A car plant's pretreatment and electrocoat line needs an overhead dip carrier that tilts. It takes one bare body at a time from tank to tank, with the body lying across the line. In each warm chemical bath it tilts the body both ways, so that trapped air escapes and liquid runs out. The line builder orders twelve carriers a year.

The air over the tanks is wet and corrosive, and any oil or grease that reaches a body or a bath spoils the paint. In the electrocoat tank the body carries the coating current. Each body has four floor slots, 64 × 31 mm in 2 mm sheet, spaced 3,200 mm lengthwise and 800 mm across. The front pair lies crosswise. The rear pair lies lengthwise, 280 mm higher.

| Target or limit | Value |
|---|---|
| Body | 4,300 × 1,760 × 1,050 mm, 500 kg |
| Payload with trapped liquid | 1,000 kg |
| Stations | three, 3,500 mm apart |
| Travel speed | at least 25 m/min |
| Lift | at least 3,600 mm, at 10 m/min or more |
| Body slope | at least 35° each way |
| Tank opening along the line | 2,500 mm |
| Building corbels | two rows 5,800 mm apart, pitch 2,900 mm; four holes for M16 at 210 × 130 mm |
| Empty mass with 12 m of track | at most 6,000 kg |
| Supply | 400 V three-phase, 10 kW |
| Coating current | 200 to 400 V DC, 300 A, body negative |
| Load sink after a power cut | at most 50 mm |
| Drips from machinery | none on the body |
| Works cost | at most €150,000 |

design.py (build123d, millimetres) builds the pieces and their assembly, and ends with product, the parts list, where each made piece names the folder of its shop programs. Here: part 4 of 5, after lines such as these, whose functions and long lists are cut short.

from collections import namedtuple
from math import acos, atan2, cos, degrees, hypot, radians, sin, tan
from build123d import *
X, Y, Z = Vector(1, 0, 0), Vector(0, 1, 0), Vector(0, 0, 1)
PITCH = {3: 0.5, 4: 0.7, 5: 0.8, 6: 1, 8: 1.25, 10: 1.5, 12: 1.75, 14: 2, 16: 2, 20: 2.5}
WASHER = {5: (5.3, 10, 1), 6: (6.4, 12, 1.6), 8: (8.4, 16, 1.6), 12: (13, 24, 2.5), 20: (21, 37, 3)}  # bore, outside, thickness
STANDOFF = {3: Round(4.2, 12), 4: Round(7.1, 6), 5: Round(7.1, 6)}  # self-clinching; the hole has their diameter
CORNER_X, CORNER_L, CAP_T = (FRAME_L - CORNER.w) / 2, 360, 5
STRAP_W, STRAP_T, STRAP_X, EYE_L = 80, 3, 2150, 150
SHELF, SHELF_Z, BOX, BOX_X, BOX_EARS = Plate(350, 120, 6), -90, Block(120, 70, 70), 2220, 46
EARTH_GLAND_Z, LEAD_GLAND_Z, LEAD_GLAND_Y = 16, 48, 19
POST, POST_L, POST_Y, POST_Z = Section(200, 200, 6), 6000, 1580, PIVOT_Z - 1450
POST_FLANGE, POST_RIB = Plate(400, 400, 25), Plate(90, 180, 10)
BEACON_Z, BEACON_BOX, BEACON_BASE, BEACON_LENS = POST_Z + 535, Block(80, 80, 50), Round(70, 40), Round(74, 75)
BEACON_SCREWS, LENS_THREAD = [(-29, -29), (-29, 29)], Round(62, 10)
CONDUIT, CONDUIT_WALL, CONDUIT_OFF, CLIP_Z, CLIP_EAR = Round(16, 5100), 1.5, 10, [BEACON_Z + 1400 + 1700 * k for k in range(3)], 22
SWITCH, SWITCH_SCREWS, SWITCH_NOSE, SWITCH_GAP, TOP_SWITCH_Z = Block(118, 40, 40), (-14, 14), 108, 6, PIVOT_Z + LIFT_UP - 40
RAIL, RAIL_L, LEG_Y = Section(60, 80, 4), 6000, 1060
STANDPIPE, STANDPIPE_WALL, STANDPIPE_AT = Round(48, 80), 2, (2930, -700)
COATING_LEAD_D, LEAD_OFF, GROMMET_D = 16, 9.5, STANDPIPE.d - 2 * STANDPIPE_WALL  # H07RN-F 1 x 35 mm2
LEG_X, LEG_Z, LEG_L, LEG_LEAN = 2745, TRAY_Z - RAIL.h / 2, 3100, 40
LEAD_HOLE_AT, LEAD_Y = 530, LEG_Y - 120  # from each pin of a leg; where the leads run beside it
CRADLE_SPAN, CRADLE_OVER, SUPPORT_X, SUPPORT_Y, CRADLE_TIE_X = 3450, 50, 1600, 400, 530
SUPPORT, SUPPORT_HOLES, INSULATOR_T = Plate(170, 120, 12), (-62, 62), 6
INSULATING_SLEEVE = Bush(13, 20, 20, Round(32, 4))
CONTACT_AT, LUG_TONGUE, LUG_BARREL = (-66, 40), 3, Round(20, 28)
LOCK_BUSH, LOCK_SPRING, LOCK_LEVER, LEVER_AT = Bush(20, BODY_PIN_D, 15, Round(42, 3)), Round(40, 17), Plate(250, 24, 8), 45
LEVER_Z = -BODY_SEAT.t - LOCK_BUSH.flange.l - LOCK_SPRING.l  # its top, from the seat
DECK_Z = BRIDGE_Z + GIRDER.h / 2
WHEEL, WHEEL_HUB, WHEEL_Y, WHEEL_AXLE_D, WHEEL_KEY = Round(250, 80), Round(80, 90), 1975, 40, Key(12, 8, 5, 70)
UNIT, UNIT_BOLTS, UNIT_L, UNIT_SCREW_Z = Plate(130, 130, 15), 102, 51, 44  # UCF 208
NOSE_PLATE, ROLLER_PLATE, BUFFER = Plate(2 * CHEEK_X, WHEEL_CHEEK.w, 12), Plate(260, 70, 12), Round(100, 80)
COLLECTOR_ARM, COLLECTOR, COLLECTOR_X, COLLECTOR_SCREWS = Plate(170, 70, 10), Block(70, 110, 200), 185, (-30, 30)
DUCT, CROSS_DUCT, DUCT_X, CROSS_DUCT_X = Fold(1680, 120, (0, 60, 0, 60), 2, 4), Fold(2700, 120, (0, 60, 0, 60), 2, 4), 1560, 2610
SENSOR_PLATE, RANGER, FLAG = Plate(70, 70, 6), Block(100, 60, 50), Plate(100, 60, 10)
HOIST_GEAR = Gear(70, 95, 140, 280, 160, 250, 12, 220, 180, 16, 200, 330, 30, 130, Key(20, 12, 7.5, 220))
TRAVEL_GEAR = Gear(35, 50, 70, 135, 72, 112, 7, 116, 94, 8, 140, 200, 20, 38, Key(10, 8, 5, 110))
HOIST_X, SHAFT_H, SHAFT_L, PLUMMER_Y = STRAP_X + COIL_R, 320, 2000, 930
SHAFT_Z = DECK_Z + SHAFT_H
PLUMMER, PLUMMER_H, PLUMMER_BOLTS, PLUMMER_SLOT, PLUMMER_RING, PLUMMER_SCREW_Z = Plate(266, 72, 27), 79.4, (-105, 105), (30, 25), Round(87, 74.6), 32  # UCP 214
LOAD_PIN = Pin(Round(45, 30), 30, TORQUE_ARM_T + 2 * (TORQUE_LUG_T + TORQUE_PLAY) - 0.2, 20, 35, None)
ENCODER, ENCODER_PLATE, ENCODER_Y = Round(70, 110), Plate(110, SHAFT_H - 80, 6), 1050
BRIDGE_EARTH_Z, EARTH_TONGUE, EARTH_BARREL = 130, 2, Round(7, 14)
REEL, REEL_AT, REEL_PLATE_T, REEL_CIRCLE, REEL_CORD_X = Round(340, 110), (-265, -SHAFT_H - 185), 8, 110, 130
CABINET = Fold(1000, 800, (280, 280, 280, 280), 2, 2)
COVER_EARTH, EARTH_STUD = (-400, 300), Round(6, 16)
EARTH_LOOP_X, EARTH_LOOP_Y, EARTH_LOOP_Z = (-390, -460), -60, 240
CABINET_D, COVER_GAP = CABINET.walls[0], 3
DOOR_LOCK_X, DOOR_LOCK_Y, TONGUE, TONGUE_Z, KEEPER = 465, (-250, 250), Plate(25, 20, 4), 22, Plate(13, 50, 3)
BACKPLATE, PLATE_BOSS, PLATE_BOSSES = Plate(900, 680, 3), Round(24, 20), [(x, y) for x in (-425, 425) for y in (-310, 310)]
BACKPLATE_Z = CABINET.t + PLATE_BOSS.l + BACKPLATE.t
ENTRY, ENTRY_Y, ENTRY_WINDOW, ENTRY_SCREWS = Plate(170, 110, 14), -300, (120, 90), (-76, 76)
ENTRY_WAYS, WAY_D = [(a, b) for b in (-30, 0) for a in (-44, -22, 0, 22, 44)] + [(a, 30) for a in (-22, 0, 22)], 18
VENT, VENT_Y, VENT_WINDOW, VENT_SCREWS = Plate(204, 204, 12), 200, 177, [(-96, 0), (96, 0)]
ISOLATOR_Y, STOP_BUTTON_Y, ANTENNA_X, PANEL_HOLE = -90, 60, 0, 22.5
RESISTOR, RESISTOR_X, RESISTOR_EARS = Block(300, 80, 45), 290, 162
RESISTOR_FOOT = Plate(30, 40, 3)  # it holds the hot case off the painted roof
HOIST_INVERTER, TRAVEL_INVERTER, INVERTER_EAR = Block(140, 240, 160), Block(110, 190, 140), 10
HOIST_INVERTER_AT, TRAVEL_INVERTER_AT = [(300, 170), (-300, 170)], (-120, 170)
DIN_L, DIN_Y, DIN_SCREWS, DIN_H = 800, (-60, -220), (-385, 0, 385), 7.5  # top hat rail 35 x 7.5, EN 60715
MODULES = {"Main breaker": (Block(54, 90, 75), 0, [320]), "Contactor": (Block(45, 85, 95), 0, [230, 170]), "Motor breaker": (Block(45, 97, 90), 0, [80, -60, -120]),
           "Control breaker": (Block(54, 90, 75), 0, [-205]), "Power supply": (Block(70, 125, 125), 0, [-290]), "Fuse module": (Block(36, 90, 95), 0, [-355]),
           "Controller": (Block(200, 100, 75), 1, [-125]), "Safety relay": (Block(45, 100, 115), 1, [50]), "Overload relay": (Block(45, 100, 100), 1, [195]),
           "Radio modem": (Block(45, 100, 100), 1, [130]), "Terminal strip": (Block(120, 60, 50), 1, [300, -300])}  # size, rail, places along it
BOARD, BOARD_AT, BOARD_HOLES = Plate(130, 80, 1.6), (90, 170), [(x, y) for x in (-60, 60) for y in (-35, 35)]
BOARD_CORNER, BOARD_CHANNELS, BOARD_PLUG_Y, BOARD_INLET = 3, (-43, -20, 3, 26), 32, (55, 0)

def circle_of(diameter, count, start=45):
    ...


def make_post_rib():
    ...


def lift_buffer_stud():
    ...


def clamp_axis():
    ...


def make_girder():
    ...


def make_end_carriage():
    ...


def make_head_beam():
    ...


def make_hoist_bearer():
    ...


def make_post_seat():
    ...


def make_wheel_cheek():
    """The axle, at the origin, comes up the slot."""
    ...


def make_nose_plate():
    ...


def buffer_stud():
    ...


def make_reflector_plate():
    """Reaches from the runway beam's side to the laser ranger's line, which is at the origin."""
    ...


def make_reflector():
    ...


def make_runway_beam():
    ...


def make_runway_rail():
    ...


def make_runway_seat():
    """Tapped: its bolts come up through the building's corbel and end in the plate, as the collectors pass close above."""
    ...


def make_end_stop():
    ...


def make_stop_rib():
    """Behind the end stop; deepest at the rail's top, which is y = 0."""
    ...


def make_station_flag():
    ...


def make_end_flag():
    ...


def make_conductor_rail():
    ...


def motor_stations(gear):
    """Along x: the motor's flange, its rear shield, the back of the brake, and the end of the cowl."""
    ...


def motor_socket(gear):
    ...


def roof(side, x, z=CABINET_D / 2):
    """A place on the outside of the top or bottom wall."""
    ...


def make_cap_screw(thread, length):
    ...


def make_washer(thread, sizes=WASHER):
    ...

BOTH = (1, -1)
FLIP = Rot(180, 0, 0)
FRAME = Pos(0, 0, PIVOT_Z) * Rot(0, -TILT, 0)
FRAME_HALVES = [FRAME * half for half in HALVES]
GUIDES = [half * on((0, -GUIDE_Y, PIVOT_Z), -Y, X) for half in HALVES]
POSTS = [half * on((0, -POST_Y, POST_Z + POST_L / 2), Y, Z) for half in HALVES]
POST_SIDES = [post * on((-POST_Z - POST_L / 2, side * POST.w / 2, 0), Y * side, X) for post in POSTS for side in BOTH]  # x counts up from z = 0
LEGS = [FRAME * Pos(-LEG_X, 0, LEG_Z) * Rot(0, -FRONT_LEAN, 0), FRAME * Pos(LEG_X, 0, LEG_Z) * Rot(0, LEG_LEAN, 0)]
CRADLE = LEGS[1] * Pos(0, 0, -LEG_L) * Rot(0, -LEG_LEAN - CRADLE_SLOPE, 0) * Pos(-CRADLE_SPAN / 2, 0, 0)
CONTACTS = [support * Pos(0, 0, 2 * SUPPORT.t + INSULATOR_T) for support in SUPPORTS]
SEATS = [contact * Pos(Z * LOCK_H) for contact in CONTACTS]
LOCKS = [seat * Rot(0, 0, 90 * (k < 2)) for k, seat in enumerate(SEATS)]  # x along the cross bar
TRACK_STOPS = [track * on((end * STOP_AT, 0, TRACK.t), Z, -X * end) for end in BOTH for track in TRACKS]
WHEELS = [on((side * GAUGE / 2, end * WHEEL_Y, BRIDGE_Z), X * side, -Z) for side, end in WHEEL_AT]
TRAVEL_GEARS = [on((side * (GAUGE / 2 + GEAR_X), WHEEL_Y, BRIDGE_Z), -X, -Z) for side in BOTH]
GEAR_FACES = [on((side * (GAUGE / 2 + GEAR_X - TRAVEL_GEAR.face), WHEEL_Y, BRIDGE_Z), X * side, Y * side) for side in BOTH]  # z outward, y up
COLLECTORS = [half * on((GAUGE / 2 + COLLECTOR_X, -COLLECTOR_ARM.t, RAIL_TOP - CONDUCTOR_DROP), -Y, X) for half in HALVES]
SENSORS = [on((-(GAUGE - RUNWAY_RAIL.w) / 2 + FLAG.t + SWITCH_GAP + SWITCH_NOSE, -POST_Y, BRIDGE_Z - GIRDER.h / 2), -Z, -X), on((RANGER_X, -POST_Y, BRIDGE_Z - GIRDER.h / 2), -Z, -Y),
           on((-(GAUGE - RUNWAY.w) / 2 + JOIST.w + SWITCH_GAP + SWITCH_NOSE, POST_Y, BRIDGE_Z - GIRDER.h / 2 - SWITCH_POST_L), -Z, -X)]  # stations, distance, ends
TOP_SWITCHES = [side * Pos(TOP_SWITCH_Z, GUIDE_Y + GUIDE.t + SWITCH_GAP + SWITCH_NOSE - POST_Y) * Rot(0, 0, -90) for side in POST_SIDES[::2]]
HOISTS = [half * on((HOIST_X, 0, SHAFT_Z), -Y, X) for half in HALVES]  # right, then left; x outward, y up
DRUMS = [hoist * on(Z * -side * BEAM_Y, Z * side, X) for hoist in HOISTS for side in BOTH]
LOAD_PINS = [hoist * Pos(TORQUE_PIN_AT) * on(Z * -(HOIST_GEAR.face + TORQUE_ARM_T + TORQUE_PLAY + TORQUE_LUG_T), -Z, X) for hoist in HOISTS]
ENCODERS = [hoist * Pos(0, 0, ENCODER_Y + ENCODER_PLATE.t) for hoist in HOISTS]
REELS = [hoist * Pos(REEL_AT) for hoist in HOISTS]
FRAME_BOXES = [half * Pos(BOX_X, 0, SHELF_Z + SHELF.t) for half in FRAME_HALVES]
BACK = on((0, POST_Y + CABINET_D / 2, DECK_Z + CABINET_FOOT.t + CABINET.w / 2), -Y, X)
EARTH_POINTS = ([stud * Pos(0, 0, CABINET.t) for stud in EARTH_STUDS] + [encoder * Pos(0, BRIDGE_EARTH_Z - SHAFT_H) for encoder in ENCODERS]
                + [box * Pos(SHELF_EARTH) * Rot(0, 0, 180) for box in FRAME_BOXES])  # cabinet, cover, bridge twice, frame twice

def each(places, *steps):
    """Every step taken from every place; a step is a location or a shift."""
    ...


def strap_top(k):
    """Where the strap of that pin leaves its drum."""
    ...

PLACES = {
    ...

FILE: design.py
    "Lock spring": each(SEATS, Z * LEVER_Z),
    "Lock lever": each(SEATS[:2], Rot(0, 0, LEVER_AT) * Pos(Z * (LEVER_Z - LOCK_LEVER.t))) + each(SEATS[2:], Rot(0, 0, LEVER_AT) * Pos(Z * LEVER_Z) * FLIP),

    "Body pin": LOCKS,
    "Clamp bar": each(LOCKS, clamp_axis()),
    "Lever nut": each(LOCKS, Pos(Z * (LEVER_Z - LOCK_LEVER.t)) * FLIP),
    "Insulating sleeve": each(CONTACTS, *[X * x for x in SUPPORT_HOLES]),
    "Support washer": each(CONTACTS, *[(x, 0, INSULATING_SLEEVE.flange.l) for x in SUPPORT_HOLES]),
    "Support bolt": each(CONTACTS, *[(x, 0, INSULATING_SLEEVE.flange.l + WASHER[12][2]) for x in SUPPORT_HOLES]),
    "Cable lug": [contact * Pos(CONTACT_AT) * Rot(0, 0, turn) for contact, turn in zip(CONTACTS, (90, 180))],
    "Lug bolt": each(CONTACTS[:2], (*CONTACT_AT, LUG_TONGUE)),
    "Car body": [CRADLE],
}


# ---- What each piece is

ORANGE, GREY, BLUE, BRIGHT = "#d8481a paint", "#6f767c paint", "#3d5f86 paint", "stainless steel"
S355, S304, S316, ACETAL = "structural steel S355", "stainless steel 304", "stainless steel 316", "acetal (POM)"
HOIST_UNIT = "helical bevel gearbox 130:1, hollow shaft 70 H7, with 4 kW 400 V motor, 24 V spring brake 60 N m and incremental encoder"
TRAVEL_UNIT = "helical bevel gearbox 38:1, hollow shaft 35 H7, with 0.75 kW 400 V motor and 24 V spring brake 10 N m"
DOOR_LOCK_UNIT = "quarter-turn cabinet lock M22 with lockable wing knob, IP65"


def made(material, finish, *names):
    return {name: {"folder": name.lower().replace(" ", "_"), "material": material, "finish": finish} for name in names}


def bought(what, finish, grams, *threads, **more):
    return {"bought": what, "finish": finish, "grams": grams, **({"threads": list(threads)} if threads else {}), **more}


def thread(d, start, end, male=False, pitch=None):
    return {"male": male, "d": d, "pitch": pitch or PITCH[d], "from": tuple(start), "to": tuple(end)}


def gear_threads(gear):
    return [thread(gear.screw, (x, y, side * gear.face), (x, y, side * (gear.face - 2 * gear.screw))) for side in BOTH for x, y in circle_of(gear.circle, 4)]


# Screws that have neither lock nut nor wedge-locking washer go in with medium threadlocker.
STANDARD = {
    "ISO4017 M6x10": ["Travel pan bolt", "Box bolt"], "ISO4017 M8x12": ["Lug bolt", "Backplate bolt"],
    "ISO4017 M8x20": ["Travel arm bolt", "Reel bolt"], "ISO4017 M8x25": ["Collector bolt"], "ISO4017 M10x16": ["Cabinet bolt"], "ISO4017 M12x40": ["Support bolt"],
    "ISO4017 M12x25": ["Stud bolt", "Axle bolt", "Axle cap bolt", "Drum bolt"], "ISO4017 M12x30": ["Stub axle bolt"], "ISO4017 M14x30": ["Bearing bolt"],
    "ISO4017 M16x30": ["Pin cap bolt"], "ISO4017 M16x35": ["Pad bolt"], "ISO4017 M16x45": ["Torque arm bolt"],
    "ISO4017 M20x50": ["Plummer bolt"], "ISO4017 M20x55": ["Post bolt"], "ISO4026 M12x12": ["Plummer screw"], "ISO4762 M4x8": ["Resistor screw", "Hinge screw"], "ISO4762 M4x20": ["Wall screw"],
    "ISO4762 M5x16": ["Sensor screw", "Switch screw"], "ISO4762 M6x8": ["Earth screw", "Encoder screw"], "ISO4762 M6x10": ["Clip screw"], "ISO4762 M6x16": ["Beacon screw"],
    "ISO4762 M6x20": ["Conductor screw"], "ISO4762 M8x50": ["Shoe screw"], "ISO4762 M12x60": ["Stop screw"], "ISO7380 M3x6": ["Board screw"],
    "ISO7380 M5x8": ["Panel screw", "Hoist pan screw", "Tongue screw"], "ISO7380 M6x10": ["Track screw"], "ISO4026 M8x8": ["Ring screw"],
    "ISO4026 M10x20": ["Hub screw"], "ISO7040 M6": ["Earth nut"], "ISO7040 M12": ["Lever nut"], "ISO7040 M16": ["Stud nut", "Roller nut"],
    "ISO7040 M20": ["Load pin nut", "Knuckle nut", "Anchor nut"], "ISO7089 M5": ["Tongue washer"], "ISO7089 M8": ["Shoe washer"], "ISO7089 M12": ["Support washer"],
    "ISO7089 M6": ["Conductor washer"], "ISO7089 M20": ["Plummer washer"], "NYLON M5": ["Sealing washer"], "STUD M6x16": ["Earth stud"],
    **{f"STANDOFF M{d}x{STANDOFF[d].l}": names for d, names in ((3, ["Board standoff"]), (4, ["Wall standoff", "Door standoff"]), (5, ["Panel standoff"]))},
}
IN_THE_WET = ["Knuckle nut", "Support bolt", "Lug bolt", "Lever nut", "Pad bolt", "Pin cap bolt", "Stub axle bolt", "Axle cap bolt", "Roller nut", "Anchor nut", "Shoe screw",
              "Track screw", "Stop screw", "Clip screw", "Beacon screw", "Switch screw", "Box bolt", "Shoe washer", "Support washer", "Earth screw"]  # grade A4
RUNWAY_STEEL = ["Runway beam", "Runway rail", "Runway seat", "End stop", "Stop rib", "Station flag", "End flag", "Reflector plate"]
BRIDGE_STEEL = ["Girder", "End carriage", "Head beam", "Hoist bearer", "Post seat", "Seat rib", "Wheel cheek", "Nose plate", "Roller plate", "Torque stud", "Collector arm", "Duct bracket",
                "Duct", "Cross duct", "Switch post", "Sensor plate", "Cabinet foot", "Pedestal", "Pedestal plate", "Torque lug", "Encoder plate", "Reel plate"]
FRAME_STEEL = ["Beam", "Beam tie", "Corner bracket", "Corner cap", "Foot plate", "End spacer", "End member", "Strap lug", "Bulge stub", "Bulge face", "End cap",
               "Bulge gusset", "Bulge web", "Axle pad", "Shelf"]
RACK_STEEL = ["Rack rail", "Rack bearer", "Joist", "Swing stop", "Trestle post", "Arm post", "Tray panel", "Tray end", "Standpipe", "Eave", "Eave cap", "Eave hip", "Tray rib",
              "Trestle beam", "Landing arm", "Rung", "Tube cap", "Rack pad", "Tray collar", "Pipe collar", "Lip strap", "Buffer plate"]
LEG_STEEL = ["Leg", "Knuckle cheek", "Foot cheek", "Leg tie", "Striker"]
CRADLE_STEEL = ["Cradle rail", "Cradle beam", "Cradle tie", "Front support", "Rear support", "Support cap"]
LOCK_PARTS = ["Body pin", "Clamp bar", "Lock spring", "Lock lever", "Lever nut"]

PIECES = {
    **made(S355, GREY, *RUNWAY_STEEL, "Drum hub", "Hub flange", "Drum web", "Drum flange", "Drum core", "Torque arm", "Travel arm"),
    **made(S355, ORANGE, *BRIDGE_STEEL, *FRAME_STEEL, "Post", "Stop pad", "Post cap", "Post flange", "Post rib", "Pin cap"),
    **made("steel DC01", ORANGE, "Duct", "Cross duct"),
    **made(S304, BRIGHT, *RACK_STEEL, "Track", "Track stop", "Conduit", "Guide plate", "Guide bumper", "Guide hub", "Roller pin", "Stub axle", "Axle cap", "Strap pin", "Hoist pan", "Travel pan",
           "Post shim", "Shoe packer", "Shoe shim", "Gear spacer", "Bearing spacer", "Anchor pin"),
    **made(S316, BRIGHT, *LEG_STEEL, *CRADLE_STEEL, "Knuckle boss", "Knuckle pin", "Pin washer", "Contact plate", "Lock stand", "Body pin", "Clamp seat", "Clamp bar", "Lock lever"),
    **made(ACETAL, "white plastic", "Guide bush", "Guide roller", "Guide shoe", "Strap sleeve", "Strap guide"),
    **made("PP", "white plastic", "Knuckle shim"),
    **made("phenolic laminate", "#9fae6a plastic", "Insulator", "Insulating sleeve", "Lock bush"),
    **made("steel C45", "blackened steel", "Drive axle", "Idler axle"),
    **made("alloy steel 42CrMo4", "steel", "Drum shaft"),
    **made(S355, "zinc steel", "Wheel spacer", "Axle washer"),
    **made("steel DC01", "#c9cbc8 paint", "Cabinet", "Cabinet cover", "Lock keeper"),
    **made(S355, "#c9cbc8 paint", "Plate boss"),
    **made("galvanised steel DX51D", "zinc steel", "Backplate"),
    **made("foam", "black rubber", "Cover seal"),
    **made("FR4", "green plastic", "Interface board"),
    "Seat rib": {"folder": "post_rib", "material": S355, "finish": ORANGE},
    **{name: {"folder": "pin_washer", "material": S316, "finish": BRIGHT} for name in ("Load pin washer", "Anchor washer")},
    **{name: bought(f"wedge-locking washer pair DIN 25201 M{d}, A4", BRIGHT, grams, material=S316) for name, d, grams in (
        ("Axle lock washer", 12, 2.3), ("Axle cap washer", 12, 2.3), ("Pin cap washer", 16, 6.7))},
    **{name: bought(f"wide wedge-locking washer pair DIN 25201 M{d}, A4", BRIGHT, grams, material=S316) for name, d, grams in (
        ("Drum washer", 12, 9), ("Pad washer", 16, 12), ("Post washer", 20, 20))},
    **{name: bought("flanged bush 30 x 36 x 30, filament-wound glass epoxy with a sliding liner, 140 MPa", "#3a3d40 plastic", 22) for name in ("Knuckle bush", "Foot bush")},
    "Lock spring": bought("stack of 8 disc springs DIN 2093 40 x 20.4 x 1.5, stainless, free length 21.2", BRIGHT, 88, material="stainless spring steel 301"),
    **{name: {"bought": what, **({"material": S316, "finish": BRIGHT} if name in IN_THE_WET else {})} for what, names in STANDARD.items() for name in names},
    **{f"Hoist {part}": bought(HOIST_UNIT, finish, grams) for part, finish, grams in (
        ("output", "steel", 32000), ("stator", BLUE, 26000), ("rotor", "steel", 11000), ("brake", "blackened steel", 6000), ("cowl", BLUE, 1300), ("motor encoder", "aluminium", 400))},
    "Hoist gear case": bought(HOIST_UNIT, BLUE, 85000, *gear_threads(HOIST_GEAR)),
    **{f"Travel {part}": bought(TRAVEL_UNIT, finish, grams) for part, finish, grams in (
        ("output", "steel", 4000), ("stator", BLUE, 8000), ("rotor", "steel", 3500), ("brake", "blackened steel", 2000), ("cowl", BLUE, 600))},
    "Travel gear case": bought(TRAVEL_UNIT, BLUE, 13000, *gear_threads(TRAVEL_GEAR)),
    "Wheel": bought("drive wheel 250 x 80, polyurethane on cast iron, bore 40 H7 keyed, 1900 kg", GREY, 11000, material="cast iron"),
    "Tyre": bought("drive wheel 250 x 80, polyurethane on cast iron, bore 40 H7 keyed, 1900 kg", "#8a5a20 plastic", 1100, material="polyurethane"),
    "Wheel key": bought("parallel key DIN 6885 A 12 x 8 x 70", "steel", 50),
    "Travel key": bought("parallel key DIN 6885 A 10 x 8 x 110", "steel", 68),
    "Hoist key": bought("parallel key DIN 6885 A 20 x 12 x 220", "steel", 405),
    "Drum key": bought("parallel key DIN 6885 A 20 x 12 x 110", "steel", 200),
    "Flange bearing": bought("sealed flange ball bearing unit UCF 208", BLUE, 1300),
    "Flange bearing ring": bought("sealed flange ball bearing unit UCF 208", "steel", 600, thread(8, (26.5, 0, UNIT_SCREW_Z), (WHEEL_AXLE_D / 2, 0, UNIT_SCREW_Z))),
    "Plummer block": bought("sealed plummer block ball bearing unit UCP 214", BLUE, 4600),
    "Plummer ring": bought("sealed plummer block ball bearing unit UCP 214", "steel", 2000,
                           thread(12, (0, PLUMMER_RING.d / 2, PLUMMER_SCREW_Z), (0, HOIST_GEAR.bore / 2, PLUMMER_SCREW_Z))),
    "Roller stud": bought("guide roller 80 x 40 with ball bearings on an eccentric M16 stud", "zinc steel", 520, thread(16, Z * (ROLLER_PLATE.t + 24), Z * 4, True)),
    "Side roller": bought("guide roller 80 x 40 with ball bearings on an eccentric M16 stud", "#8a5a20 plastic", 700),
    **{name: bought(what, finish, grams, thread(stud.d, Z * -stud.l, Z * 0, True), material="rubber") for name, what, finish, grams, stud in (
        ("Buffer", "crane buffer 100 x 80 with M12 stud", "black rubber", 750, buffer_stud()),
        ("Swing buffer", "buffer 80 x 63 of insulating EPDM with A4 stud M12, 200 J, 16 kN", "grey rubber", 420, buffer_stud()),
        ("Lift buffer", "rail buffer 90 x 40 x 25 with A4 stud M10, 20 kN", "black rubber", 190, lift_buffer_stud()))},
    "Conductor rail": bought("sheathed conductor rail with joint clamps and feed terminals, 4 poles, 500 V 140 A a pole", "#d9c22a plastic", 15000),
    "Collector": bought("current collector, 4 sprung shoes, 500 V 120 A a pole", "black plastic", 2200, *[thread(8, (0, y, 0), (0, y, 20)) for y in COLLECTOR_SCREWS]),
    "Station switch": bought("inductive proximity sensor 40 x 40 x 118, 24 V", "#2f6f4f plastic", 220),
    **{name: bought("inductive safety sensor 40 x 40 x 118, two channels, 24 V", "#d9c22a plastic", 220) for name in ("Top switch", "End switch")},
    "Laser ranger": bought("laser distance sensor 100 m, 24 V 5 W", "#2b62a8 plastic", 700),
    "Reflector": bought("self-adhesive reflector foil 150 x 150", "white plastic", 25),
    "Load pin": bought("load measuring pin 30, 20 kN, 24 V", BRIGHT, 700, thread(20, Z * -(LOAD_PIN.grip + LOAD_PIN.tail), Z * -(LOAD_PIN.grip + 5), True)),
    "Drum encoder": bought("shaft-mounted multiturn absolute encoder with geared limit switches and torque arm, 24 V", "aluminium", 900),
    "Encoder shaft": bought("shaft-mounted multiturn absolute encoder with geared limit switches and torque arm, 24 V", BRIGHT, 160,
                            thread(10, Z * (SHAFT_L / 2 - ENCODER_Y - ENCODER_PLATE.t - 15), Z * (SHAFT_L / 2 - ENCODER_Y - ENCODER_PLATE.t), True)),
    **{name: bought(f"spring cable reel with slip rings, 8 m of {cord}", GREY, grams, *[thread(8, (x, y, REEL.l / 2 + 10), (x, y, REEL.l / 2 - 8)) for x, y in circle_of(REEL_CIRCLE, 4)])
       for name, cord, grams in (("Signal reel", "cord 12 x 0.75 mm2", 12000), ("Power reel", "cord 70 mm2 with earth screen, 300 A", 20000))},
    "Strap coil": bought("polyester webbing strap 80 x 3, 75 kN: drum end", "#d8c81e fabric", 1100, material="fabric"),
    "Strap eye": bought("polyester webbing strap 80 x 3, 75 kN: sewn eye", "#d8c81e fabric", 100, material="fabric"),
    "Inclinometer": bought("two-axis safety inclinometer with trip contacts in a sealed box, 24 V", "#dcdcd8 plastic", 600),
    "Terminal box": bought("stud terminal box 500 V 400 A", "#dcdcd8 plastic", 800),
    "Cable lug": bought("tubular cable lug 35 mm2 M8, sleeved", "copper", 35),
    "Earth lug": bought("ring cable lug 6 mm2 M6", "copper", 4),
    **{name: bought("EPDM cable grommet 44, two holes 16", "black rubber", 22, material="rubber") for name in ("Lead grommet", "Leg grommet")},
    "Blind plug": bought("EPDM blind plug 44", "black rubber", 28, material="rubber"),
    "Way plug": bought("EPDM blind plug 18", "black rubber", 5, material="rubber"),
    "Beacon box": bought("junction box 80 x 80 x 50, IP66", "#8d9294 plastic", 250, thread(20, Z * BEACON_BOX.h, Z * (BEACON_BOX.h - 12), pitch=1.5)),
    "Beacon base": bought("LED beacon lamp, amber, 24 V 3 W", "#dcdcd8 plastic", 130, thread(20, Z * -12, Z * 0, True, 1.5),
                          thread(LENS_THREAD.d, Z * BEACON_BASE.l, Z * (BEACON_BASE.l - LENS_THREAD.l - 4), pitch=2)),
    "Beacon lens": bought("LED beacon lamp, amber, 24 V 3 W", "#e08a10 plastic", 90, thread(LENS_THREAD.d, Z * -LENS_THREAD.l, Z * 0, True, 2)),
    "Conduit clip": bought("conduit clip 16", BRIGHT, 20),
    "Hoist inverter": bought("frequency inverter 400 V 5.5 kW 13 A with brake chopper and safe torque off", "#3a3d40 plastic", 3800),
    "Travel inverter": bought("frequency inverter 400 V 2.2 kW 5.5 A with safe torque off", "#3a3d40 plastic", 2000),
    "Top hat rail": bought("top hat rail 35 x 7.5, EN 60715", "zinc steel", 270),
    "Main breaker": bought("circuit breaker, 3 poles, 400 V 40 A", "#dcdcd8 plastic", 380),
    "Contactor": bought("contactor 400 V 38 A with mirror contacts, coil 24 V 6 W", "#8d9294 plastic", 550),
    "Motor breaker": bought("motor circuit breaker 400 V 16 A", "#8d9294 plastic", 360),
    "Control breaker": bought("circuit breaker, 3 poles, 400 V 6 A", "#dcdcd8 plastic", 360),
    "Fuse module": bought("electronic fuse 24 V, four ways of 1 to 10 A", "#8d9294 plastic", 160),
    "Power supply": bought("power supply 400 V to 24 V 20 A", "aluminium", 1100),
    "Controller": bought("programmable controller with encoder and analogue inputs, 24 V 15 W", "#3a3d40 plastic", 700),
    "Safety relay": bought("safety relay with eight two-channel inputs, instant and delayed outputs, 24 V 5 W", "#d9c22a plastic", 350),
    "Overload relay": bought("overload relay for two load pins, with safety contacts, 24 V 4 W", "#8d9294 plastic", 300),
    "Radio modem": bought("industrial radio modem 24 V 4 W", "#3a3d40 plastic", 300),
    "Terminal strip": bought("terminal strip of 22 double-deck blocks, 44 ways, with earth blocks", "#8d9294 plastic", 300),
    "Entry plate": bought("cable entry plate, 13 ways, with strain relief grommets, IP65", "black plastic", 150),
    "Cabinet cooler": bought("closed air-to-air heat exchanger with two fans, 24 V 25 W, 10 W/K, IP55", "#c9cbc8 paint", 2600, material="aluminium"),
    **{name: bought("screw-on cabinet hinge 60 with a stop at 90 degrees", "black paint", grams, material="zinc") for name, grams in (("Door hinge", 90), ("Hinge leaf", 55))},
    "Door lock": bought(DOOR_LOCK_UNIT, "chrome", 45, thread(22, Z * (0.1 - TONGUE_Z), Z * 0, True, 1.5)),
    "Lock knob": bought(DOOR_LOCK_UNIT, "black paint", 80, thread(5, Z * (0.2 - TONGUE_Z - TONGUE.t), Z * (12 - TONGUE_Z - TONGUE.t))),
    "Lock tongue": bought("cam 25 for a quarter-turn lock, square hole 8", "zinc steel", 20),
    "Entry gasket": bought("self-adhesive foam gasket 128 x 98 x 3", "black rubber", 1, material="foam"),
    "Vent gasket": bought("self-adhesive foam gasket 184 x 184 x 3", "black rubber", 2, material="foam"),
    "Brake resistor": bought("brake resistor 75 ohm 800 W with thermostat, on stainless feet", "aluminium", 2000),
    "Isolator": bought("isolator switch, 3 poles, 400 V 40 A", "#3a3d40 plastic", 220, thread(22, Z * (CABINET.t + 12), Z * 0, True, 1.5)),
    "Isolator handle": bought("lockable isolator handle, red", "#c0281e plastic", 60, thread(22, Z * 0, Z * 14, pitch=1.5)),
    "Stop button": bought("emergency stop button 22 mm, two channels, 24 V", "#c0281e plastic", 70, thread(22, Z * -35, Z * 0, True, 1.5)),
    "Antenna": bought("rod antenna with M22 foot", "black plastic", 90, thread(22, Z * -35, Z * 0, True, 1.5)),
    **{name: bought("panel nut M22 x 1.5", "black plastic", 5, thread(22, Z * 0, Z * 8, pitch=1.5)) for name in ("Panel nut", "Door lock nut")},
    "Car body": bought("bare car body", "aluminium", 500000, prop=True),
}

# ---- Names of the copies

EXTENT = {}


def placed(name, piece):
    EXTENT[name] = piece.bounding_box()
    return [place * piece for place in PLACES[name]]


def every(*pieces):
    return [f"{piece}-{k + 1}" for piece in pieces for k in range(len(PLACES[piece]))]


def share(part, parts, *pieces):
    """The copies that belong to one of several equal assemblies."""
    return [copy for piece in pieces for k, copy in enumerate(every(piece)) if k * parts // len(PLACES[piece]) == part]


def place_of(copy):
    piece, _, number = copy.rpartition("-")
    return PLACES[piece][int(number) - 1]


def point(place, *at):
    return tuple(round(v, 2) for v in (place * Pos(Vector(*at))).position)


def way(place, direction):
    return tuple(round(v, 5) + 0.0 for v in (place * Pos(Vector(direction))).position - place.position)


# ---- Order of assembly


def put(copies, direction=Z, travel=150, frame=None):
    """Steps for copies that come from a direction of their own, or of a frame; those that come the same way share a step."""
    steps = {}
    for copy in copies:
        steps.setdefault(way(frame or place_of(copy), direction), []).append(copy)
    return [{"put": together, "from": whence, "travel": travel} for whence, together in steps.items()]


def singly(copies, *how):
    return [step for copy in copies for step in put([copy], *how)]


def along(copies, frame, *moves):
    """One step whose copies leave their place by several straight moves."""
    return [{"put": copies, "path": [way(frame, move) for move in moves]}]


def group(name, *steps):
    return [{"group": name, "steps": [step for some in steps for step in some]}]


def first(*copies):
    return [{"put": list(copies)}]


def bring(name, frame, direction, travel):
    return [{"put": [f"@{name}"], "from": way(frame, direction), "travel": travel}]


WORLD = Location()
GEAR_PARTS = ("gear case", "output", "stator", "rotor", "brake", "cowl")


def runway_steps():
    return (first(*every("Runway seat")) + singly(every("Runway beam", "Runway rail"), Z, 300) + put(every("End stop"), Z, 100) + put(every("Stop rib"), X, 100)
            + put(every("Station flag")) + put(every("End flag"), X, 150, WORLD) + put(every("Reflector plate"), X) + put(every("Reflector")))


def bridge_steps():
    return group(
        "bridge", first(*every("Girder")), put(every("End carriage"), -Y, 200), put(every("Hoist bearer", "Head beam"), Z, 300), put(every("Post seat"), -Z), put(every("Seat rib"), X),
        put(every("Wheel cheek"), X, 500), put(every("Nose plate")), put(every("Roller plate"), -Z), put(every("Torque stud")), put(every("Collector arm"), X),
        put(every("Duct bracket")), put(every("Switch post"), X), put(every("Duct", "Cross duct", "Sensor plate", "Cabinet foot")), put(every("Pedestal"), X, 250), put(every("Pedestal plate")),
        singly(every("Torque lug", "Reel plate"), -X, 500), put(every("Encoder plate"), Y))


def wheel_steps(k):
    mine, wheel = (lambda *pieces: share(k, 4, *pieces)), WHEELS[k]
    axle = every("Drive axle", "Idler axle")[k]
    steps = group(f"wheel set {k + 1}", first(axle), put(mine("Wheel key"), X, 50), [{"put": mine("Wheel", "Tyre"), "from": way(wheel, -Z), "travel": 200}],
                  put(mine("Wheel spacer"), Z, 260))
    steps += bring(f"wheel set {k + 1}", wheel, X, 260)
    for unit in (2 * k, 2 * k + 1):
        steps += put(share(unit, 8, "Flange bearing", "Flange bearing ring"), Z, 240)
    return steps + put(mine("Bearing bolt"), Z, 60) + put(mine("Ring screw"), Z, 120)


def travel_drive_steps(k):
    mine = lambda *pieces: share(k, 2, *pieces)
    return (put(mine("Travel key"), X, 120)
            + group(f"travel drive {k + 1}", first(*mine("Travel arm")), put(mine("Travel pan"), Z, 60, GEAR_FACES[k]), put(mine("Travel pan bolt"), Z, 200),
                    put(mine(*[f"Travel {part}" for part in GEAR_PARTS]), Z, 250, GEAR_FACES[k]), put(mine("Travel arm bolt"), Z, 50))
            + bring(f"travel drive {k + 1}", GEAR_FACES[k], Z, 250) + put(mine("Stud bolt", "Axle washer"), Z, 200) + put(mine("Axle lock washer"), Z, 60)
            + put(mine("Axle bolt"), Z, 60))


def hoist_steps(k):
    mine, hoist, steps, fitting = (lambda *pieces: share(k, 2, *pieces)), HOISTS[k], [], []
    for drum in (2 * k, 2 * k + 1):
        its = lambda *pieces: share(drum, 4, *pieces)
        steps += group(f"spool {drum + 1}", first(*its("Drum web")), put(its("Drum core"), -Z, 120), put(its("Drum flange"), -Z, 100))
        steps += group(f"drum {drum + 1}", first(*its("Drum hub")), put(its("Hub flange")), bring(f"spool {drum + 1}", DRUMS[drum], -Z, 180), put(its("Drum washer"), Z, 60),
                       put(its("Drum bolt"), Z, 60), [{"put": its("Strap coil"), "in_place": "wound"}], put(its("Anchor pin"), Z, 160), put(its("Anchor washer"), Z, 60), put(its("Anchor nut"), Z, 60))
        fitting += put(its("Gear spacer"), -Z, 900) + put(its("Drum key"), X, 60) + bring(f"drum {drum + 1}", DRUMS[drum], -Z, 400) + put(its("Hub screw"), Z, 200)
        fitting += put(its("Bearing spacer"), Z, 250)
        fitting += put(share(drum ^ 1, 4, "Plummer block", "Plummer ring"), -Z, 200, DRUMS[drum]) + put(share(drum ^ 1, 4, "Plummer screw"), Z, 100)
    steps += group(f"hoist {k + 1}", first(*mine("Drum shaft")), put(mine("Hoist key"), X, 60), put(mine(*[f"Hoist {part}" for part in GEAR_PARTS], "Hoist motor encoder"), Z, 1200),
                   put(mine("Torque arm"), -Z, 900), put(mine("Torque arm bolt"), Z, 80), fitting)
    return (steps + along([every("Signal reel", "Power reel")[k]], hoist, Z * -45, Y * -400) + put(mine("Reel bolt"), Z, 60) + put(mine("Hoist pan"))
            + put(mine("Sealing washer"), Z, 60) + put(mine("Hoist pan screw"), Z, 60)
            + bring(f"hoist {k + 1}", hoist, Y, 500) + put(mine("Plummer washer")) + put(mine("Plummer bolt")) + put(mine("Load pin")) + put(mine("Load pin washer"), Z, 60)
            + put(mine("Load pin nut"), Z, 60) + put(mine("Drum encoder", "Encoder shaft")) + put(mine("Encoder screw"))
            + put([f"Earth lug-{k + 3}"], Z, 40) + put([f"Earth screw-{k + 1}"], Z, 40))


def cabinet_steps():
    fittings = []
    for fitting, gasket in zip(every("Entry plate", "Cabinet cooler"), every("Entry gasket", "Vent gasket")):
        fittings += group(f"{fitting} with gasket", first(fitting), put([gasket], -Z, 70)) + bring(f"{fitting} with gasket", place_of(fitting), Z, 80)
    return (group("cabinet", first("Cabinet-1"), put(every("Plate boss", "Lock keeper"), Z, 300),
                  put([*every("Wall standoff"), "Earth stud-1"], -Z, 30), along(["Earth lug-1"], BACK, Y * 20, Z * 120),
                  along(["Earth nut-1"], BACK, Y * 20, Z * 120))
            + bring("cabinet", WORLD, Z, 100) + along(every("Cabinet bolt"), BACK, Y * 30, Z * 260)
            + group("panel", first("Backplate-1"), put(every("Board standoff", "Panel standoff"), -Z, 30), put(every("Top hat rail", "Hoist inverter", "Travel inverter"), Z, 200),
                    put(every("Panel screw"), Z, 200),
                    put(every(*MODULES), Z, 200), put(every("Interface board"), Z, 200), put(every("Board screw"), Z, 200))
            + bring("panel", BACK, Z, 300) + put(every("Backplate bolt"), Z, 300) + fittings + put(every("Brake resistor", "Way plug"), Z, 80)
            + put(every("Wall screw", "Resistor screw"), Z, 60) + along(every("Isolator"), BACK, X * -18, Z * 220) + put(every("Isolator handle", "Stop button", "Antenna"), Z, 60)
            + along(["Panel nut-1"], BACK, X * -40, Z * 200) + along(["Panel nut-2"], BACK, Y * -40, Z * 200)
            + group("door", first("Cabinet cover-1"), put(["Earth stud-2", *every("Door standoff")], -Z, 30), put(every("Cover seal"), Z, 60), put(["Earth lug-2"], Z, 60), put(["Earth nut-2"], Z, 60),
                    *[put(share(k, 2, "Door lock", "Lock knob"), Z, 60) for k in range(2)], put(every("Door lock nut"), Z, 60), put(every("Lock tongue"), -Z, 60),
                    put(every("Tongue washer"), Z, 60), put(every("Tongue screw"), Z, 60))
            + along(["@door"], BACK, X * -5.5, Z * 100) + [step for k in range(2) for step in put(share(k, 2, "Door hinge", "Hinge leaf"), -X, 60)] + put(every("Hinge screw"), Z, 40))


def trolley_steps():
    steps = bridge_steps() + first("@bridge")
    for k in range(4):
        steps += wheel_steps(k)
    for k in range(2):
        steps += travel_drive_steps(k) + hoist_steps(k)
    steps += put(every("Buffer", "Station switch", "Laser ranger", "End switch"), Z, 80) + put(every("Sensor screw"), Z, 80) + cabinet_steps()
    steps = group("trolley", steps) + bring("trolley", WORLD, Z, 500)
    for rail in every("Conductor rail"):
        steps += along([rail], place_of(rail), Z * 55, X * (150 if place_of(rail).position.Y * way(place_of(rail), X)[1] > 0 else -150), Z * 400)
    steps += put(every("Conductor washer"), Z, 60) + put(every("Conductor screw"), Z, 60)
    for k in range(4):
        steps += along(share(k, 4, "Roller stud", "Side roller"), WORLD, Z * -38, X * BOTH[k % 2] * 250)
    return steps + put(every("Stud nut"), Z, 250) + put(every("Collector"), X, 200) + put(every("Collector bolt"), Z, 60)


def stop_steps(k):
    """A track stop slides in from the track's end, under the lips."""
    return (group(f"stop {k + 1}", first(f"Track stop-{k + 1}"), put([f"Lift buffer-{k + 1}"], Z, 40)) + bring(f"stop {k + 1}", TRACK_STOPS[k], -X, 120)
            + put(share(k, 4, "Stop screw"), Z, 100))


def post_steps(k):
    mine, post = (lambda *pieces: share(k, 2, *pieces)), POSTS[k]
    steps = first(*mine("Post")) + put(mine("Stop pad")[:1], -X, 200) + put(mine("Stop pad")[1:], X, 1600) + put(mine("Post cap", "Post flange")) + put(mine("Post rib"), X, 150)
    steps += put(mine("Track")) + put(mine("Track screw"), Z, 80) + stop_steps(k) + put(mine("Post shim"), Z, 40)
    for side in (2 * k, 2 * k + 1):
        steps += group(f"conduit {side + 1}", first(*share(side, 4, "Conduit")), *[put([clip], X, CONDUIT.l) for clip in share(side, 4, "Conduit clip")])
        steps += bring(f"conduit {side + 1}", POST_SIDES[side], Z, 80)
    steps += put(mine("Clip screw"), Z, 40) + put(mine("Beacon box"), -X, 600) + put(mine("Beacon screw"), Z, 80)
    steps += put(mine("Beacon base", "Beacon lens"), Z, 60) + put(mine("Top switch"), Z, 60) + put(mine("Switch screw"), Z, 60)
    return group(f"post {k + 1}", steps) + bring(f"post {k + 1}", post, -X, 200) + singly(mine("Post washer", "Post bolt"), Z, 300)


def frame_steps():
    steps = first(*every("Beam")) + put(every("End cap")[:8]) + put(every("Beam tie")[0:2] + every("Beam tie")[4:6]) + put(every("Beam tie")[2:4] + every("Beam tie")[6:8], -Z)
    steps += put(every("Corner bracket"), -X, 400) + put(every("Corner cap")) + put(every("End spacer", "End member"), Z, 250) + put(every("Foot plate"), -Z)
    steps += put(every("Strap lug"), -Y) + put(every("Bulge stub"), -X, 400) + put(every("Bulge face"), -Y) + put(every("End cap")[8:]) + put(every("Bulge gusset"), X, 300)
    steps += put(every("Bulge web"), -Z, 100) + put(every("Axle pad")) + put(every("Shelf"), -Z) + put(every("Stub axle")) + put(every("Stub axle bolt"))
    for k in range(2):
        mine = lambda *pieces: share(k, 2, *pieces)
        steps += group(f"guide {k + 1}", first(*mine("Guide plate")), put(mine("Guide bumper"), Z, 100, GUIDES[k]), put(mine("Guide hub")), put(mine("Guide bush")), put(mine("Guide roller", "Shoe packer")),
                       put(mine("Shoe shim")), put(mine("Guide shoe")), put(mine("Roller pin", "Shoe washer")), put(mine("Shoe screw")), put(mine("Roller nut")))
        steps += bring(f"guide {k + 1}", GUIDES[k], Z, 150)
    steps += put(every("Axle cap")) + put(every("Axle cap washer")) + put(every("Axle cap bolt"))
    for k in range(4):
        steps += group(f"strap end {k + 1}", first(f"Strap eye-{k + 1}"), put([f"Strap sleeve-{k + 1}"])) + bring(f"strap end {k + 1}", FRAME, -Z, 250)
    steps += put(every("Strap guide"), -Z, 200, FRAME) + put(every("Strap pin"), Z, 360) + put(every("Pin cap"), Z, 40) + put(every("Pin cap washer"), Z, 40) + put(every("Pin cap bolt"), Z, 60)
    steps += put(every("Inclinometer", "Terminal box") + every("Earth lug")[4:], Z, 250) + put(every("Box bolt") + every("Earth screw")[2:], Z, 250)
    return group("lifting frame", steps) + bring("lifting frame", WORLD, -Z, 2900) + stop_steps(2) + stop_steps(3)


def hanger_steps():
    steps = group(
        "load bar", first(*every("Rack rail")), put(every("Knuckle boss")[:4]), put(every("Rack bearer", "Joist")), put(every("Swing stop"), Y, 250), put(every("Buffer plate")), put(every("Trestle post", "Arm post"), X, 300),
        singly(every("Tray panel", "Tray end"), Z, 400), put(every("Standpipe")), put(every("Tray collar", "Pipe collar"), Z, 300), singly(every("Eave"), Z, 300, FRAME), put(every("Eave cap")[::2], Z, 150),
        put(every("Eave cap")[1::2], -Z, 150), put(every("Eave hip", "Tray rib"), Z, 300, FRAME), put(every("Lip strap")), put(every("Trestle beam")),
        put(every("Landing arm", "Rack pad")), put(every("Rung")), put(every("Tube cap")), put(every("Knuckle bush", "Lead grommet", "Blind plug", "Swing buffer"), Z, 60))
    steps += bring("load bar", FRAME, -Z, 400) + put(every("Pad washer"), Z, 400) + put(every("Pad bolt"), Z, 400)
    for k in range(2):
        mine = lambda *pieces: share(k, 2, *pieces)
        steps += group(f"legs {k + 1}", first(*mine("Leg")), put(mine("Knuckle cheek"), Y, 500), put(mine("Foot cheek"), -Y, 350), put(mine("Leg tie"), Y, 200), put(mine("Striker")))
        steps += bring(f"legs {k + 1}", LEGS[k], -Z, 300) + knuckle_steps(2 * k)
    steps += put(every("Leg grommet"), Z, 60) + group(
        "cradle", first(*every("Cradle rail")), put(every("Knuckle boss")[4:]), put(every("Cradle beam", "Cradle tie")), put(every("Front support", "Rear support"), X),
        put(every("Support cap")), put(every("Foot bush"), Z, 60), put(every("Insulator")),
        *[lock_steps(k) for k in range(4)],
        put(every("Insulating sleeve", "Cable lug")), put(every("Support washer")), put(every("Support bolt", "Lug bolt")))
    steps += bring("cradle", CRADLE, -Z, 700) + knuckle_steps(1) + knuckle_steps(3)
    return steps + along(every("Car body"), CRADLE, Z * 360, X * 4200)


def lock_steps(k):
    mine, seat = (lambda *pieces: share(k, 4, *pieces)), SEATS[k]
    steps = group(f"lock pin {k + 1}", first(*mine("Body pin")), put(mine("Clamp bar"), Z, 60))
    steps += group(f"lock {k + 1}", first(*mine("Contact plate")), put(mine("Lock stand"), Z, 80, seat), put(mine("Clamp seat"), Z, 60), along(mine("Lock bush"), seat, Z * -15, X * 120),
                   put(mine("Lock spring"), X, 120, seat), put(mine("Lock lever"), X, 120, seat), bring(f"lock pin {k + 1}", seat, Z, 100), put(mine("Lever nut"), Z, 60))
    return steps + bring(f"lock {k + 1}", seat, Z, 100)


def knuckle_steps(k):
    shims = put(share(k, 4, "Knuckle shim"), X * (-1 if k < 2 else 1), 120, LEGS[k // 2])
    return shims + put(share(k, 4, "Knuckle pin")) + put(share(k, 4, "Pin washer"), Z, 50) + put(share(k, 4, "Knuckle nut"), Z, 50)


# ---- Cables; the stainless ties that hold them to ducts, conduits and members are left off

SIDES = ("right", "left")
POWER, SIGNAL, ORANGE_LEAD, STRAP = "black rubber", "grey plastic", "#d86a1a plastic", "#d8c81e plastic"
EARTH = "#5aa028 plastic"


def via(body, place, *points):
    return [(body, (place * Pos(Vector(at))).position) for at in points]


def lead(d, finish, corners):
    """A cable through corners, each rounded to four diameters."""
    runs = [(b[1] - a[1]).normalized() for a, b in zip(corners, corners[1:])]
    through = [(*corners[0], runs[0])]
    for (body, at), before, after in zip(corners[1:], runs, runs[1:]):
        cut = 4 * d * tan(radians(before.get_angle(after)) / 2)
        through += [(body, at - before * cut, before), (body, at + after * cut, after)] if cut > 1 else [(body, at, after)]
    through.append((*corners[-1], runs[-1]))
    return {"d": d, "finish": finish, "through": [[body, [round(v, 1) for v in at], [round(v, 4) for v in run]] for body, at, run in through]}


def terminal(name, k=0, side=1, shift=0):
    """The upper or lower terminal ledge of a device on a top hat rail, in the cabinet."""
    size, rail, places = MODULES[name]
    return Vector(places[k] + shift, DIN_Y[rail] + side * 0.38 * size.w, BACKPLATE_Z + size.h - 12)


def jumper(d, a, b, level=235, finish=None):
    return lead(d, finish or (POWER if d > 6 else SIGNAL), via("trolley", BACK, a, (a.X, a.Y, level), (b.X, b.Y, level), b))


def to_earth(body, k, straight=30):
    """The last run of an earth lead, into its lug."""
    end, z = 2.75 * EARTH_STUD.d + EARTH_BARREL.l, EARTH_BARREL.d / 2 + 0.5
    return via(body, EARTH_POINTS[k], (end + straight, 0, z), (end, 0, z))


def board_plug(x, y):
    return Vector(BOARD_AT[0] + x, BOARD_AT[1] + y, BACKPLATE_Z - BACKPLATE.t + STANDOFF[3].l + BOARD.t)


def cabinet_cables():
    inverters = [Vector(x, y + size.w / 2 - 25, BACKPLATE_Z + size.h) for size, (x, y) in ((HOIST_INVERTER, HOIST_INVERTER_AT[0]), (TRAVEL_INVERTER, TRAVEL_INVERTER_AT), (HOIST_INVERTER, HOIST_INVERTER_AT[1]))]
    edge, middle = CABINET.l / 2 - CABINET.t, CABINET_D / 2
    cables = [jumper(10, Vector(edge - 35, ISOLATOR_Y, middle + 30), terminal("Main breaker")), jumper(10, terminal("Main breaker", 0, -1), terminal("Contactor", 0, 1)),
              jumper(10, terminal("Contactor", 0, -1), terminal("Contactor", 1, 1), 200), jumper(10, terminal("Main breaker", 0, -1, 18), terminal("Control breaker"), 265),
              jumper(6, terminal("Control breaker", 0, -1), terminal("Power supply"), 200), jumper(6, terminal("Power supply", 0, -1), terminal("Fuse module"), 200)]
    for k, inverter in enumerate(inverters):
        cables += [jumper(8, terminal("Contactor", 1, -1, 14 * k - 14), terminal("Motor breaker", k, -1), 190 + 12 * k), jumper(8, terminal("Motor breaker", k), inverter, 245),
                   jumper(5, terminal("Controller", 0, 1, 60 - 60 * k), inverter - Y * 130, 225), jumper(5, terminal("Safety relay", 0, 1, 6 * k - 18), inverter - Y * 130 + X * 20, 255),
                   jumper(5, inverter - Y * 130 + X * 40, board_plug((4, -9, -14)[k], -BOARD_PLUG_Y), 210 + 10 * k)]  # safe torque off, and the inverter's brake output
    for k, (inverter, strip) in enumerate(zip(inverters, (0, 1, 1))):  # the brake pairs join the motors' hybrid leads
        cables.append(jumper(5, terminal("Terminal strip", strip, 1, 50 - 10 * k), inverter - Y * 130 - X * 20, 240))
    cables += [jumper(6, terminal("Fuse module", 0, -1, shift), to, level) for shift, to, level in (
        (-12, terminal("Controller", 0, 1, -90), 200), (-4, terminal("Safety relay", 0, -1, -18), 215), (4, terminal("Overload relay", 0, -1, 15), 230), (12, terminal("Contactor", 0, 1, 14), 255))]
    cables.append(jumper(5, Vector(edge - 20, ISOLATOR_Y - 15, middle + 30), terminal("Terminal strip", 0, 1, -50), 235, EARTH))
    # The door's earth lead leaves the strip beside the hinges, and runs down their line from a loop that pays out as the door opens.
    for k, (body, level, loop) in enumerate((("trolley", 200, []), ("door", EARTH_LOOP_Z, [(x, EARTH_LOOP_Y, EARTH_LOOP_Z) for x in EARTH_LOOP_X]))):
        strip = terminal("Terminal strip", k, 1, -40)
        cables.append(lead(5, EARTH, via("trolley", BACK, strip, (strip.X, strip.Y, level), *loop) + to_earth(body, k, 60)))
    cables += [jumper(5, a, b, level) for a, b, level in (
        # Each contactor's coil and mirror contact, from the safety relay
        (terminal("Safety relay", 0, 1, 18), terminal("Contactor", 0, -1, -14), 180), (terminal("Safety relay", 0, 1, 12), terminal("Contactor", 1, -1, 20), 170),
        # The brakes' supply, through both contactors in turn
        (terminal("Contactor", 0, -1, 14), terminal("Contactor", 1, 1, -14), 230), (terminal("Contactor", 1, 1, 14), board_plug(*BOARD_INLET), 215),
        # Final limits and load pins, to the safety relay
        *[(terminal("Terminal strip", k, 1, -20 * BOTH[k] + 45 * k), terminal("Safety relay", 0, 1, 6 * k), 195 + 45 * k) for k in range(2)],
        *[(terminal("Terminal strip", k, 1, 10 - 15 * k), terminal("Overload relay", 0, 1, 10 * BOTH[k]), 185 + 62 * k) for k in range(2)],
        (terminal("Overload relay", 0, -1, -15), terminal("Safety relay", 0, -1, 18), 190), (terminal("Overload relay", 0, -1), terminal("Controller", 0, -1, 75), 205),
        (terminal("Safety relay", 0, -1), terminal("Controller", 0, -1, 90), 180), (terminal("Controller", 0, 1, 90), board_plug(-4, -BOARD_PLUG_Y), 205),
        *[(board_plug(x, BOARD_PLUG_Y), terminal("Terminal strip", k < 2, 1, x + (70 if k < 2 else -50)), 262) for k, x in enumerate(BOARD_CHANNELS)],
        (terminal("Terminal strip", 1, 1, 10), terminal("Terminal strip", 0, 1, -12), 252),
        (terminal("Controller", 0, -1, -60), terminal("Terminal strip", 1, 1, -20), 170), (terminal("Controller", 0, -1, 30), terminal("Terminal strip", 0, 1, 0), 200),
        (terminal("Controller", 0, -1, 60), terminal("Radio modem", 0, -1), 165),
        *[(terminal("Fuse module", 0, 1, 12 * side), Vector(side * (edge - 25), VENT_Y, middle + VENT_WINDOW / 2 - 0.5), 255) for side in BOTH])]
    stop, relay, modem = Vector(edge - 33, STOP_BUTTON_Y, middle), terminal("Safety relay", 0, -1, 7), terminal("Radio modem")
    cables.append(lead(5, SIGNAL, via("trolley", BACK, stop, stop - X * 50, (stop.X - 50, stop.Y, 248), (relay.X, relay.Y, 248), relay)))
    antenna = Vector(ANTENNA_X, CABINET.w / 2 - 35, middle)
    return cables + [lead(5, POWER, via("trolley", BACK, antenna, antenna - Y * 50, (antenna.X, antenna.Y - 50, 240), (modem.X, modem.Y, 240), modem))]

def side_cables(k):
    """What leaves the cabinet on one side, each through its own way of the entry plate and in its own lane of the ducts."""
    side, hoist, ways, gear = BOTH[k], HOISTS[k], iter(ENTRY_WAYS), HOIST_GEAR
    world = lambda *points: via("trolley", WORLD, *[(side * x, y, z) for x, y, z in points])
    strip = lambda n: terminal("Terminal strip", k, -1, side * (12 * n - 50))

    def out(start, down=False):
        """From a terminal through the entry plate; gives the way so far, and the lane's offset and height."""
        across, level = next(ways)
        lane = Vector(side * CABINET.l / 2, ENTRY_Y + level, CABINET_D / 2 - across)
        turn = [(start.X, lane.Y, lane.Z)] if down else [(start.X, start.Y, lane.Z), (side * (CABINET.l / 2 - 60), lane.Y, lane.Z)]
        entry_z = (BACK * Pos(lane)).position.Z
        return via("trolley", BACK, start, *turn) + world((CABINET.l / 2 + 110, POST_Y + across, entry_z)), across, DECK_Z + 30 + 0.6 * level

    def girder(start, down=False):
        run, across, z = out(start, down)
        return run + world((DUCT_X - DUCT.l / 2 + 100, POST_Y + across, z)), across, z

    def cross(start, y, top, down=False):
        """On along the cross duct to y, and up out of it."""
        run, across, z = girder(start, down)
        return run + world((CROSS_DUCT_X + across, POST_Y + across, z), (CROSS_DUCT_X + across, y, z), (CROSS_DUCT_X + across, y, top))

    def down_post(run, end, post_side, z):
        """Over the girder's side and down to a post."""
        x, y = abs(run[-1][1].X), end * (POST_Y - 240)
        return run + world((x, y, run[-1][1].Z), (x, y, z))

    def near_post(start):
        run, across, z = girder(start)
        x = CABINET.l / 2 + 110 + across
        return run + world((CROSS_DUCT_X + across, POST_Y + across, z), (CROSS_DUCT_X + across, -POST_Y - across, z), (x, -POST_Y - across, z))

    def beacon(run, end):
        x, top = POST.w / 2 + CONDUIT_OFF, POST_Z + POST_L - POST_RIB.w - 50
        return lead(6, SIGNAL, down_post(run, end, side, top) + world((x, end * POST_Y, top), (x, end * POST_Y, BEACON_Z - BEACON_BOX.l / 2 + 20)))

    cables = [beacon(out(strip(0))[0], 1), beacon(near_post(strip(1)), -1)]
    run, end = (near_post(strip(2)), -1) if side > 0 else (out(strip(2))[0], 1)
    plug = via("trolley", TOP_SWITCHES[k], (SWITCH_NOSE - SWITCH.l - 39, 0, SWITCH.h / 2 + 12), (SWITCH_NOSE - SWITCH.l - 14, 0, SWITCH.h / 2))
    top = POST_Z + POST_L - POST_RIB.w - 80
    cables.append(lead(5, SIGNAL, down_post(run, end, side, top) + [("trolley", Vector(plug[0][1].X, plug[0][1].Y, top))] + plug))
    run, across, z = girder(Vector(TRAVEL_INVERTER_AT[0] + side * 25, TRAVEL_INVERTER_AT[1] - TRAVEL_INVERTER.w / 2, BACKPLATE_Z + TRAVEL_INVERTER.h - 12), True)
    socket = (TRAVEL_GEARS[k] * Pos(motor_socket(TRAVEL_GEAR))).position
    cables.append(lead(10, ORANGE_LEAD, run + world((CROSS_DUCT_X + 120, POST_Y + across, z), (abs(socket.X), socket.Y, z), (abs(socket.X), socket.Y, socket.Z))))

    pin = (LOAD_PINS[k] * Pos(Z * LOAD_PIN.head.l)).position
    cables.append(lead(6, SIGNAL, cross(strip(3), pin.Y + side * 70, pin.Z) + world((abs(pin.X), pin.Y + side * 70, pin.Z), (abs(pin.X), pin.Y, pin.Z))))
    hub, plug = (REELS[k] * Pos(Z * (REEL.l / 2 + 40))).position, (COLLECTORS[k] * Pos(0, COLLECTOR.w / 2 + 25, 28)).position
    to_reel = world((abs(hub.X), hub.Y - side * 180, DECK_Z + 160), (abs(hub.X), hub.Y - side * 180, hub.Z), (abs(hub.X), hub.Y, hub.Z))
    from_collector = world((abs(plug.X), plug.Y, plug.Z), (abs(plug.X), plug.Y, DECK_Z + 180))
    if side > 0:
        cables.append(lead(8, SIGNAL, cross(strip(4), hub.Y - 180, DECK_Z + 160) + to_reel))
        supply = Vector(CABINET.l / 2 - 62, ISOLATOR_Y - 30, CABINET_D / 2 - 15)
        cables.append(lead(14, POWER, cross(supply, plug.Y, DECK_Z + 180, True) + from_collector[::-1]))
    else:
        cables.append(lead(16, POWER, from_collector + world((CROSS_DUCT_X + 100, hub.Y + 180, DECK_Z + 160)) + to_reel))
        for n, (mount, size, nose) in enumerate(zip(SENSORS, (SWITCH, RANGER, SWITCH), (SWITCH_NOSE, RANGER.l - 20, SWITCH_NOSE))):
            back = via("trolley", mount, *[(nose - size.l - 14 - off, 0, SENSOR_PLATE.t + size.h / 2) for off in (60, 0)])
            x, y, z = HOIST_X + 130 + 20 * n, mount.position.Y * (1 - (160 + 30 * n) / POST_Y), back[0][1].Z
            cables.append(lead(5, SIGNAL, cross(strip((4, 5, 8)[n]), y, DECK_Z + 110) + world((x, y, DECK_Z + 110), (x, y, z)) + back))
    end = (ENCODERS[k] * Pos(Z * (ENCODER.l + 16))).position
    cables.append(lead(7, SIGNAL, cross(strip(6), end.Y - side * 70, end.Z) + world((HOIST_X, end.Y - side * 70, end.Z), (HOIST_X, end.Y, end.Z))))

    inverter = lambda shift: Vector(HOIST_INVERTER_AT[k][0] + side * shift, HOIST_INVERTER_AT[k][1] - HOIST_INVERTER.w / 2, BACKPLATE_Z + HOIST_INVERTER.h - 14)
    tail, over = motor_stations(gear)[3] - 16, motor_socket(gear).Y
    cables.append(lead(7, SIGNAL, cross(inverter(-45), -side * 135, SHAFT_Z + over, True) + via("trolley", hoist, (tail - 60, over, 135), (tail - 60, 0, 0), (tail, 0, 0))))
    cables.append(lead(14, ORANGE_LEAD, cross(inverter(0), 0, SHAFT_Z + over, True) + via("trolley", hoist, motor_socket(gear))))
    run = out(inverter(45), True)[0]
    x, y, z = run[-1][1]
    top = (BACK * roof(1, side * (RESISTOR_X + RESISTOR.l / 2)) * Pos(Z * (RESISTOR_FOOT.l + RESISTOR.h / 2))).position
    cables.append(lead(8, POWER, run + world((abs(x), top.Y, top.Z), (abs(top.X), top.Y, top.Z))))
    earth = to_earth("trolley", k + 2)
    return cables + [lead(5, EARTH, cross(strip(7), earth[0][1].Y, earth[0][1].Z) + earth)]


def hanging_cables():
    cables = []
    for k, eye in enumerate(PLACES["Strap eye"]):
        for strand in range(8):
            shift = Y * STRAP_W * (strand - 3.5) / 8
            wound = [(f"{SIDES[k // 2]} drums", strap_top(k) + shift + Z * 20)] if strand == 4 else []
            cables.append(lead(STRAP_W / 8, STRAP, [*wound, ("trolley", strap_top(k) + shift), ("frame", (eye * Pos(Y * EYE_L)).position + shift)]))
    for k, (reel, box, d) in enumerate(zip(REELS, FRAME_BOXES, (10, 16))):
        cables.append(lead(d, POWER, via("trolley", reel, (REEL_CORD_X, -REEL.d / 2, 0)) + via("frame", box, Z * (BOX.h + 25))))
        cables.append(lead(5, EARTH, via("frame", box, *[(BOX.l / 2 + out, 0, EARTH_GLAND_Z) for out in (20, 45)]) + to_earth("frame", k + 4, 20)))
    # The coating leads pass the tray and a hollow leg by grommets. They cross each hinge along its axis, where they only twist and keep their length.
    (x, y), box_z, axis = STANDPIPE_AT, SHELF_Z + SHELF.t + LEAD_GLAND_Z, -CRADLE_SPAN / 2
    to_lugs = [[(axis - LEAD_OFF, 580, 0), (axis - 90, SUPPORT_Y + CONTACT_AT[0], 20)], [(axis + LEAD_OFF, 580, 0), (axis + LEAD_OFF, 120, 0)]]
    for side, lug, on_cradle, straight in zip(BOTH, PLACES["Cable lug"], to_lugs, (175, 220)):
        off, inside, end = -side * LEAD_OFF, LEG_Y + 22, 2.75 * 8 + LUG_BARREL.l
        cables.append(lead(COATING_LEAD_D, POWER,
                           via("frame", FRAME_HALVES[1], (BOX_X + BOX.l / 2 + 20, side * LEAD_GLAND_Y, box_z), (BOX_X + 160 - off, side * LEAD_GLAND_Y, box_z), (BOX_X + 160 - off, -150, box_z),
                               (BOX_X + 160 - off, -300 - off, -190), (CORNER_X + 140 - off, -300 - off, -190), (CORNER_X + 140 - off, y - off, -190), (x, y - off, -190), (x, y - off, LEG_Z - 45),
                               (LEG_X + 45 - off, y - off, LEG_Z - 45))
                           + via("front legs", LEGS[0], (off - 70, LEAD_Y, -45), (off - 70, LEAD_Y, -300), (off, LEAD_Y, -LEAD_HOLE_AT), (off, inside, -LEAD_HOLE_AT),
                                 (off, inside, LEAD_HOLE_AT - LEG_L), (off, LEAD_Y, LEAD_HOLE_AT - LEG_L), (off, LEAD_Y, -LEG_L))
                           + via("cradle", CRADLE, *on_cradle) + via("cradle", lug, *[(at, 0, LUG_BARREL.d / 2 + 0.5) for at in (straight, end)])))
    return cables


if __name__ == "__main__":
    assembly = Compound(children=[
        *placed("Runway beam", make_runway_beam()),  # Runway beam
        *placed("Runway rail", make_runway_rail()),  # Runway rail
        *placed("Runway seat", make_runway_seat()),  # Runway seat
        *placed("End stop", make_end_stop()),  # End stop
        *placed("Stop rib", make_stop_rib()),  # Stop rib
        *placed("Station flag", make_station_flag()),  # Station flag
        *placed("End flag", make_end_flag()),  # End flag
        *placed("Reflector plate", make_reflector_plate()),  # Reflector plate
        *placed("Reflector", make_reflector()),  # Reflector
        *placed("Conductor rail", make_conductor_rail()),  # Conductor rail
        *placed("Conductor washer", make_washer(6)),  # Conductor washer
        *placed("Conductor screw", make_cap_screw(6, 20)),  # Conductor screw
        *placed("Girder", make_girder()),  # Girder
        *placed("End carriage", make_end_carriage()),  # End carriage
        *placed("Hoist bearer", make_hoist_bearer()),  # Hoist bearer
        *placed("Head beam", make_head_beam()),  # Head beam
        *placed("Post seat", make_post_seat()),  # Post seat
        *placed("Seat rib", make_post_rib()),  # Seat rib
        *placed("Wheel cheek", make_wheel_cheek()),  # Wheel cheek
        *placed("Nose plate", make_nose_plate()),  # Nose plate
